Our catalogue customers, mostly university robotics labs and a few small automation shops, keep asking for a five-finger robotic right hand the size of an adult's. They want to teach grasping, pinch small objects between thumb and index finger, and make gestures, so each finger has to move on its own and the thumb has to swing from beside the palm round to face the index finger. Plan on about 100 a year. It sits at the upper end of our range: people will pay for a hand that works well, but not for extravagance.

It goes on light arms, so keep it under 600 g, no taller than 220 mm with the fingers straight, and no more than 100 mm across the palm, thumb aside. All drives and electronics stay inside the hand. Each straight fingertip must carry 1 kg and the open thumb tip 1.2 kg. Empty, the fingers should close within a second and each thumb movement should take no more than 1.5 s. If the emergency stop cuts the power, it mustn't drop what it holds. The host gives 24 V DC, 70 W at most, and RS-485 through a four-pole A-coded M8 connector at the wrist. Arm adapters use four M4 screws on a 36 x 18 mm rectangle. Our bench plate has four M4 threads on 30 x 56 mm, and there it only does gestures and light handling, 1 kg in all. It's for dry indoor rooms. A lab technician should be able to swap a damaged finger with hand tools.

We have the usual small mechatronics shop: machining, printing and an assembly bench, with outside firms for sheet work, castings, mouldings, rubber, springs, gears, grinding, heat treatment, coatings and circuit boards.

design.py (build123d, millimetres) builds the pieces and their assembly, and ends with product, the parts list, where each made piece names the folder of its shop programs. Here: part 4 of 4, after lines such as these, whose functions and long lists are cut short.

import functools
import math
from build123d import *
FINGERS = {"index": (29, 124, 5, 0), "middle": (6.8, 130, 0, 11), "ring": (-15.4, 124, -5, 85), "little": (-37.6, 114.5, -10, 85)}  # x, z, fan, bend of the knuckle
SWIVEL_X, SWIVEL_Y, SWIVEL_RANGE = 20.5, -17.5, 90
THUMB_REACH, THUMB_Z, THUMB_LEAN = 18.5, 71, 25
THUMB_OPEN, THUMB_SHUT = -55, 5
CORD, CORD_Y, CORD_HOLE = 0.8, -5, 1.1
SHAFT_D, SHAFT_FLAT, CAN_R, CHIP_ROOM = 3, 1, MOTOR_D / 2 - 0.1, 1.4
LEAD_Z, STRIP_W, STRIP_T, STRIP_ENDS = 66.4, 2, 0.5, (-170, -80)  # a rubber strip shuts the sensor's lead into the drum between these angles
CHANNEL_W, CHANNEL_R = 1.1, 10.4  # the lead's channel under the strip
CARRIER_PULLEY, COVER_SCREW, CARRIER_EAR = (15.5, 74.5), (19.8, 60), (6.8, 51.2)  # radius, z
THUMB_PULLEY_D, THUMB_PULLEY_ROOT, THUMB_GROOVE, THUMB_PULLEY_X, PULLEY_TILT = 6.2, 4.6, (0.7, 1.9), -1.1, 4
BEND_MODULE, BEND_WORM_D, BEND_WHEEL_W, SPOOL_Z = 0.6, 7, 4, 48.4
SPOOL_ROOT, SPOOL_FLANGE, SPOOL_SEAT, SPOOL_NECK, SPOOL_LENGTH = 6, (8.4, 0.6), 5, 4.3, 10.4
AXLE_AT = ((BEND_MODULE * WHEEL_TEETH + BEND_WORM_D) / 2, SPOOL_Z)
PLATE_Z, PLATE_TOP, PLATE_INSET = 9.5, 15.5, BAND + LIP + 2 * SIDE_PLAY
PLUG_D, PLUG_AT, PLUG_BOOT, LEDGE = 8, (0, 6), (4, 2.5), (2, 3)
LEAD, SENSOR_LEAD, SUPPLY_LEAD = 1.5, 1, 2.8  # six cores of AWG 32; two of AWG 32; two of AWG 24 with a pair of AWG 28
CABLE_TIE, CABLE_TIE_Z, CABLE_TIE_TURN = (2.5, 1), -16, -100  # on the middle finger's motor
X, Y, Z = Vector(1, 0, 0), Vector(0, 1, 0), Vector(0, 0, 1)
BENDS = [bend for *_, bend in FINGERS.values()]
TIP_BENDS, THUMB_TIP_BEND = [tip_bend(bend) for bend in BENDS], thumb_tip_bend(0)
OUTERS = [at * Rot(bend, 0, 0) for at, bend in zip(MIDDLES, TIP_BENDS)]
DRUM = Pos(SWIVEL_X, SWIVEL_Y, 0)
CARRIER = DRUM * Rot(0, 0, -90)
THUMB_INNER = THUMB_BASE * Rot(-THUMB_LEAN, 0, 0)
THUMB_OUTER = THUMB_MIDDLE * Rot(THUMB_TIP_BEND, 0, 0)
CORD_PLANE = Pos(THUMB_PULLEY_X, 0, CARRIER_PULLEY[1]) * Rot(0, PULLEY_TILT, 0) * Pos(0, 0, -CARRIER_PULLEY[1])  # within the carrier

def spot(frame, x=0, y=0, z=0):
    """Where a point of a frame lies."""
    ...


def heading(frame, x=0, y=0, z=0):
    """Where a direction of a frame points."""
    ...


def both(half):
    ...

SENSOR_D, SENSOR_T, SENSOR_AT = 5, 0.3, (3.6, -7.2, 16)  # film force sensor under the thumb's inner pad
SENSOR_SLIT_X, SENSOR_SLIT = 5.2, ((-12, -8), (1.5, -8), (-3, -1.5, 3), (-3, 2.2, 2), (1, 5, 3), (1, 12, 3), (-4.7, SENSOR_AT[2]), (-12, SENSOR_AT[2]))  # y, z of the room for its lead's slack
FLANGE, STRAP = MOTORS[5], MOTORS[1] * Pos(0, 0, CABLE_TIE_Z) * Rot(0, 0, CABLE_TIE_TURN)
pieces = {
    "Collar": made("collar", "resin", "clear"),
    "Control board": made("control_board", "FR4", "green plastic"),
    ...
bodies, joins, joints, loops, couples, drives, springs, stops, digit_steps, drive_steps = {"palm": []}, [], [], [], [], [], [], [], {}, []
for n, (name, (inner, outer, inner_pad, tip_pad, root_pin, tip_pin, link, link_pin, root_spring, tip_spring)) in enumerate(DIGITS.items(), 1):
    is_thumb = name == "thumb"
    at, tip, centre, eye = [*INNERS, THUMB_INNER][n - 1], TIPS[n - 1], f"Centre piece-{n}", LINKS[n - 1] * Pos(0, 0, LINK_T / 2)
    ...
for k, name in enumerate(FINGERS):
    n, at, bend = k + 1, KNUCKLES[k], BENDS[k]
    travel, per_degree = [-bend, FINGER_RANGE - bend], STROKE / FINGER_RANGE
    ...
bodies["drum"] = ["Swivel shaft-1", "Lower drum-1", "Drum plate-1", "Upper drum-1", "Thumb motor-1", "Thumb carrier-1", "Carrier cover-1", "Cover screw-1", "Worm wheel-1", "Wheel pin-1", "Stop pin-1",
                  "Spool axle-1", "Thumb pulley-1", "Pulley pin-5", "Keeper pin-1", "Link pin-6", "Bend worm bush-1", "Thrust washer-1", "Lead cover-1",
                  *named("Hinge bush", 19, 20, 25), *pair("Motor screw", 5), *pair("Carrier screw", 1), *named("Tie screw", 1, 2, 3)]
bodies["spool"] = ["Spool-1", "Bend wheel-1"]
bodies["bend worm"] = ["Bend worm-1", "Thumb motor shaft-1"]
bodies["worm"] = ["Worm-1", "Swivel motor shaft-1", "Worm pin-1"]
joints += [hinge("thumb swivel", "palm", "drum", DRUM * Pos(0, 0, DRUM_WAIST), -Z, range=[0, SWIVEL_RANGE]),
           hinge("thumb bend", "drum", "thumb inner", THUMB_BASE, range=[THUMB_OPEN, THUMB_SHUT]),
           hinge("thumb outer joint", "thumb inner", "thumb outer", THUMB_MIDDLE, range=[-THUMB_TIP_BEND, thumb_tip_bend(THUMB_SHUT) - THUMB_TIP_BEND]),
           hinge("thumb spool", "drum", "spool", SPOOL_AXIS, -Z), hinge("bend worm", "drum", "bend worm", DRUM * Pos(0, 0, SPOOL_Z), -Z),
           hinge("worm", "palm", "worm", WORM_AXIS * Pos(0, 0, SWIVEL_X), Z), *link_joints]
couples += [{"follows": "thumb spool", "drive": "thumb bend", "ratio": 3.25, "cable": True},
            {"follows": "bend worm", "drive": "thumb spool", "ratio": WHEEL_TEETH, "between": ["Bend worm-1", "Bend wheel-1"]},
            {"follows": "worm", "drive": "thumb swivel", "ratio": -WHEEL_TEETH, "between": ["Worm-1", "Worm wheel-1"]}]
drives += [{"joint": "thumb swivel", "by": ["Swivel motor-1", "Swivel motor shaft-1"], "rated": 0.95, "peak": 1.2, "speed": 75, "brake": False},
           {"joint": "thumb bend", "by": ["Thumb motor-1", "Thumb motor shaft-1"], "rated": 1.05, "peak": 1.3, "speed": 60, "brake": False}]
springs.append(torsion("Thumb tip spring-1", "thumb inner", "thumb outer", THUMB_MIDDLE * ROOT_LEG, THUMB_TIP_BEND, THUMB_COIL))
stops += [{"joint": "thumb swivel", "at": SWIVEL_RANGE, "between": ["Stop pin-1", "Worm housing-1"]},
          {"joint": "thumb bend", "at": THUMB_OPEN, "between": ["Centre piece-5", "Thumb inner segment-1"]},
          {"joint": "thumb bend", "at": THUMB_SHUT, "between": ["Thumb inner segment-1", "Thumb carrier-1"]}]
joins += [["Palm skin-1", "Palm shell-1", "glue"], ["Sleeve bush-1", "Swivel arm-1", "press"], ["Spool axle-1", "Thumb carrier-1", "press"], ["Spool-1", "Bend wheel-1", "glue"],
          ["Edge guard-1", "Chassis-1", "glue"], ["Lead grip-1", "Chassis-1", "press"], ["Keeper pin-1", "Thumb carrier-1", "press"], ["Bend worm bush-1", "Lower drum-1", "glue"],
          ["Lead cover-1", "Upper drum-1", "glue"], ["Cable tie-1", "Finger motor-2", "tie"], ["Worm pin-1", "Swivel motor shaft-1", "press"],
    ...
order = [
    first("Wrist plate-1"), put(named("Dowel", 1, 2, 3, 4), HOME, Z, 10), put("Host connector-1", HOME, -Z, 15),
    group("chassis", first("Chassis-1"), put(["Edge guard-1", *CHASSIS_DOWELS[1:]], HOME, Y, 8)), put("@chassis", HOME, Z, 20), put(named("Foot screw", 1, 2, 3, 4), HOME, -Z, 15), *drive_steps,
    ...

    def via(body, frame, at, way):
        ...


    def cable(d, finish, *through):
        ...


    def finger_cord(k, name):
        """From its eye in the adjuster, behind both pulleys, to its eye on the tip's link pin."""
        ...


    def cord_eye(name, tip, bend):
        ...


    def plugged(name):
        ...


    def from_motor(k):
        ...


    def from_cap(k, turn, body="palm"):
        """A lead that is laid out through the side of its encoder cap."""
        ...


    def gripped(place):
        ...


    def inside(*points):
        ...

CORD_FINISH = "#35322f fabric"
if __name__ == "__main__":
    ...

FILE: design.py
    # Supply: the host gives 24 V, 3 A, and RS-485 at the M8 connector, through the face that the collar is bolted to; its emergency stop cuts this supply. Four cores run to J7.
    # VM, 24 V behind the 3 A fuse and the reverse-polarity switch: six DRV8231A bridges, switched at 100 kHz with slow decay, which leaves 0.15 A of ripple in a finger's 0.4 mH and 0.1 A in the thumb's 0.6.
    # The controller reads each current in the middle of the pulse, and holds its mean to 0.51 A at a finger and 0.32 A at the thumb, 2.7 A in all; a bridge itself trips only in a fault, at 1 or 0.56 A.
    # From pulse width, speed and current it works out each winding's resistance, and so its heat, and stops a motor at 100 C.
    # 3.3 V, 0.1 A, from the step-down converter on VM: controller, transceiver, six Hall encoders, thermistor, force sensor.
    # Six-core leads (motor pair, encoder supply pair, channels A and B): index J1 on U2, middle J2 on U3, ring J3 on U4, little J4 on U5, thumb bend J5 on U6, swivel J6 on U7.
    # The thumb bend motor turns with the drum. Its lead hangs in a slack loop in front of the sliders, which pays out as the thumb swivels
    # The force sensor's two cores are bonded into the drum and turn with it. They flex in a bow inside the thumb's root and in a loop inside the palm, up to a cable tie, and end at J8, an analogue input.
    # There are no brakes: lead screws and worms lock themselves, so a grip needs no current. Each axis homes on one of its stops at 0.1 A: a finger when shut, which takes in its cord's length.
    cables = [
        *(finger_cord(k, name) for k, name in enumerate(FINGERS)),
        cable(CORD, CORD_FINISH, via("spool", CARRIER, (-3.2, AXLE_AT[0] + (SPOOL_ROOT + CORD) / 2, SPOOL_Z), heading(CORD_PLANE, z=1)),
              *(via("drum", CARRIER * CORD_PLANE * Pos(0, *CARRIER_PULLEY) * Rot(angle, 0, 0), (0, -(THUMB_PULLEY_ROOT + CORD) / 2, 0), Z) for angle in (0, -THUMB_LEAN)),
              via("thumb inner", THUMB_INNER, (-0.9, -6.4, 7), (0.04, 0.05, 1)), cord_eye("thumb", THUMB_OUTER, THUMB_TIP_BEND)),
        cable(LEAD, "red plastic", from_cap(0, 60), *inside(((25.9, 14.8, 31), (0.1, 0.2, 0.9)), ((29.3, 13.4, 51.4), (0.2, 0.2, 0.7))), plugged("index")),
        cable(LEAD, "red plastic", from_motor(1), *inside(((2.7, 11.5, 22.8), (-0.3, 1.5, -0.2)), ((6.2, 19.1, 25.3), (0.5, 0.2, 0.4))), plugged("middle")),
        cable(LEAD, "red plastic", from_cap(2, 50), *inside(((-2.4, 14.2, 26.3), (-0.3, 1.4, -0.5)), ((-7.6, 18.9, 25.4), (-0.6, 0.1, 0.1))), plugged("ring")),
        cable(LEAD, "red plastic", from_cap(3, -130), *inside(((-29.8, -2.4, 22.5), (-0.5, 0.1, 0.9)), ((-31, 11.6, 40.7), (-0.1, 0.4, 0.9)), ((-30.7, 15.7, 54), (0.4, 0.1, 0.9))), plugged("little")),
        cable(LEAD, "red plastic", from_cap(4, 180, "drum"), *inside(((4.5, -11, 79), (-0.7, 0.7, 0)), ((0.5, -6.5, 85), Z), ((0.5, -2, 95), (0, 0.8, 0.6))), gripped(1),
              *inside(((1.9, 16.3, 96.7), (0.7, 0.8, -0.1)), ((9.5, 18.2, 94.2), (1, -0.3, -0.7))), plugged("thumb")),
        cable(LEAD, "red plastic", from_cap(5, 90), *inside(((-17, -7, 72), (0.6, 0, 0.8)), ((-5, -3, 92), (0.2, 0.6, 0.8))), gripped(-1),
              *inside(((-6.2, 16.7, 96.1), (-0.7, 0.7, -0.4)), ((-9.7, 18.1, 93.4), (-0.8, -0.1, -0.8))), plugged("swivel")),
        cable(SUPPLY_LEAD, "black plastic", *inside(((*PLUG_AT, PLATE_TOP + PLUG_BOOT[1]), Z), ((0, 11.7, 26), (0, 1, 0.4))), plugged("host")),
        cable(SENSOR_LEAD, "#707074 plastic",
              *(via("thumb inner", THUMB_INNER, (SENSOR_SLIT_X, y, z), (0, *way)) for y, z, way in ((SENSOR_AT[1], SENSOR_AT[2] - 1.9, (1, -0.3)), (0, 8.5, (0, -1)), (-5.2, 1.6, (-1, -1)))),
              via("drum", DRUM, (10.8, -7.1, 71.2), (-1, -1, -1.4)), via("drum", DRUM, (7.2, -8.5, 67.8), (-1, -0.4, -0.7)),
              *(via("drum", DRUM * Rot(0, 0, a), (CHANNEL_R + CHANNEL_W / 2, 0, LEAD_Z), -Y) for a in range(STRIP_ENDS[1] + 12, STRIP_ENDS[0] - 1, -34)),
              *inside(((6.2, -13.9, 64.9), (-0.8, 0.6, -0.9)), ((3.7, -8, 47.5), (0.1, 1, -0.2))), *(via("palm", STRAP, (CAN_R + SENSOR_LEAD / 2, 0, z), Z) for z in both(CABLE_TIE[0] / 2)),
              *inside(((0, -5.5, 72), (-0.3, -0.1, 1)), ((-2, -2, 93.5), (0, 0.8, 0.6))), gripped(0), *inside(((-1.3, 16.1, 95.4), (0.3, 0.6, -0.7))), plugged("touch")),
    ]

    def fingers(*bends):
        return {f"{name} knuckle": bend - drawn for name, bend, drawn in zip(FINGERS, bends, BENDS)}

    product = {
        "name": "Five-finger cord-driven robotic hand", "yearly": 100,
        "pieces": pieces, "bodies": bodies, "joins": joins, "joints": joints, "loops": loops, "couples": couples, "stops": stops, "drives": drives, "springs": springs, "cables": cables, "order": order,
        "tools": [*({"on": f"Tip pad-{n}", "at": spot(at, 0, -6.6, 24), "payload_kg": 1} for n, at in enumerate(OUTERS, 1)),
                  {"on": "Thumb tip pad-1", "at": spot(THUMB_OUTER, 0, -9.9, 27), "payload_kg": 1.2}],
        "show": [
            {"move": {**fingers(0, 0, 0, 0), "thumb bend": THUMB_OPEN}, "seconds": 1},
            {"move": {"thumb swivel": 75}, "seconds": 1},
            {"move": {**fingers(53, 25, 15, 10), "thumb bend": -10}, "seconds": 0.8},
            {"move": {**fingers(10, 10, 10, 10), "thumb swivel": SWIVEL_RANGE, "thumb bend": THUMB_OPEN}, "seconds": 0.8},
            {"move": {**fingers(58, 62, 65, 70), "thumb bend": -45}, "seconds": 0.6},
            {"move": {**fingers(0, 90, 90, 90), "thumb swivel": 0, "thumb bend": -20}, "seconds": 1.2},
            {"move": {**fingers(0, 0, 90, 90), "thumb bend": 0}, "seconds": 0.8},
            {"move": fingers(0, 0, 0, 85), "seconds": 0.8},
            {"move": fingers(*BENDS), "seconds": 0.8}],
        "spec": {"grams": 480,
                 "size": [None, None, 195], "volts": 24, "watts": 70},
    }
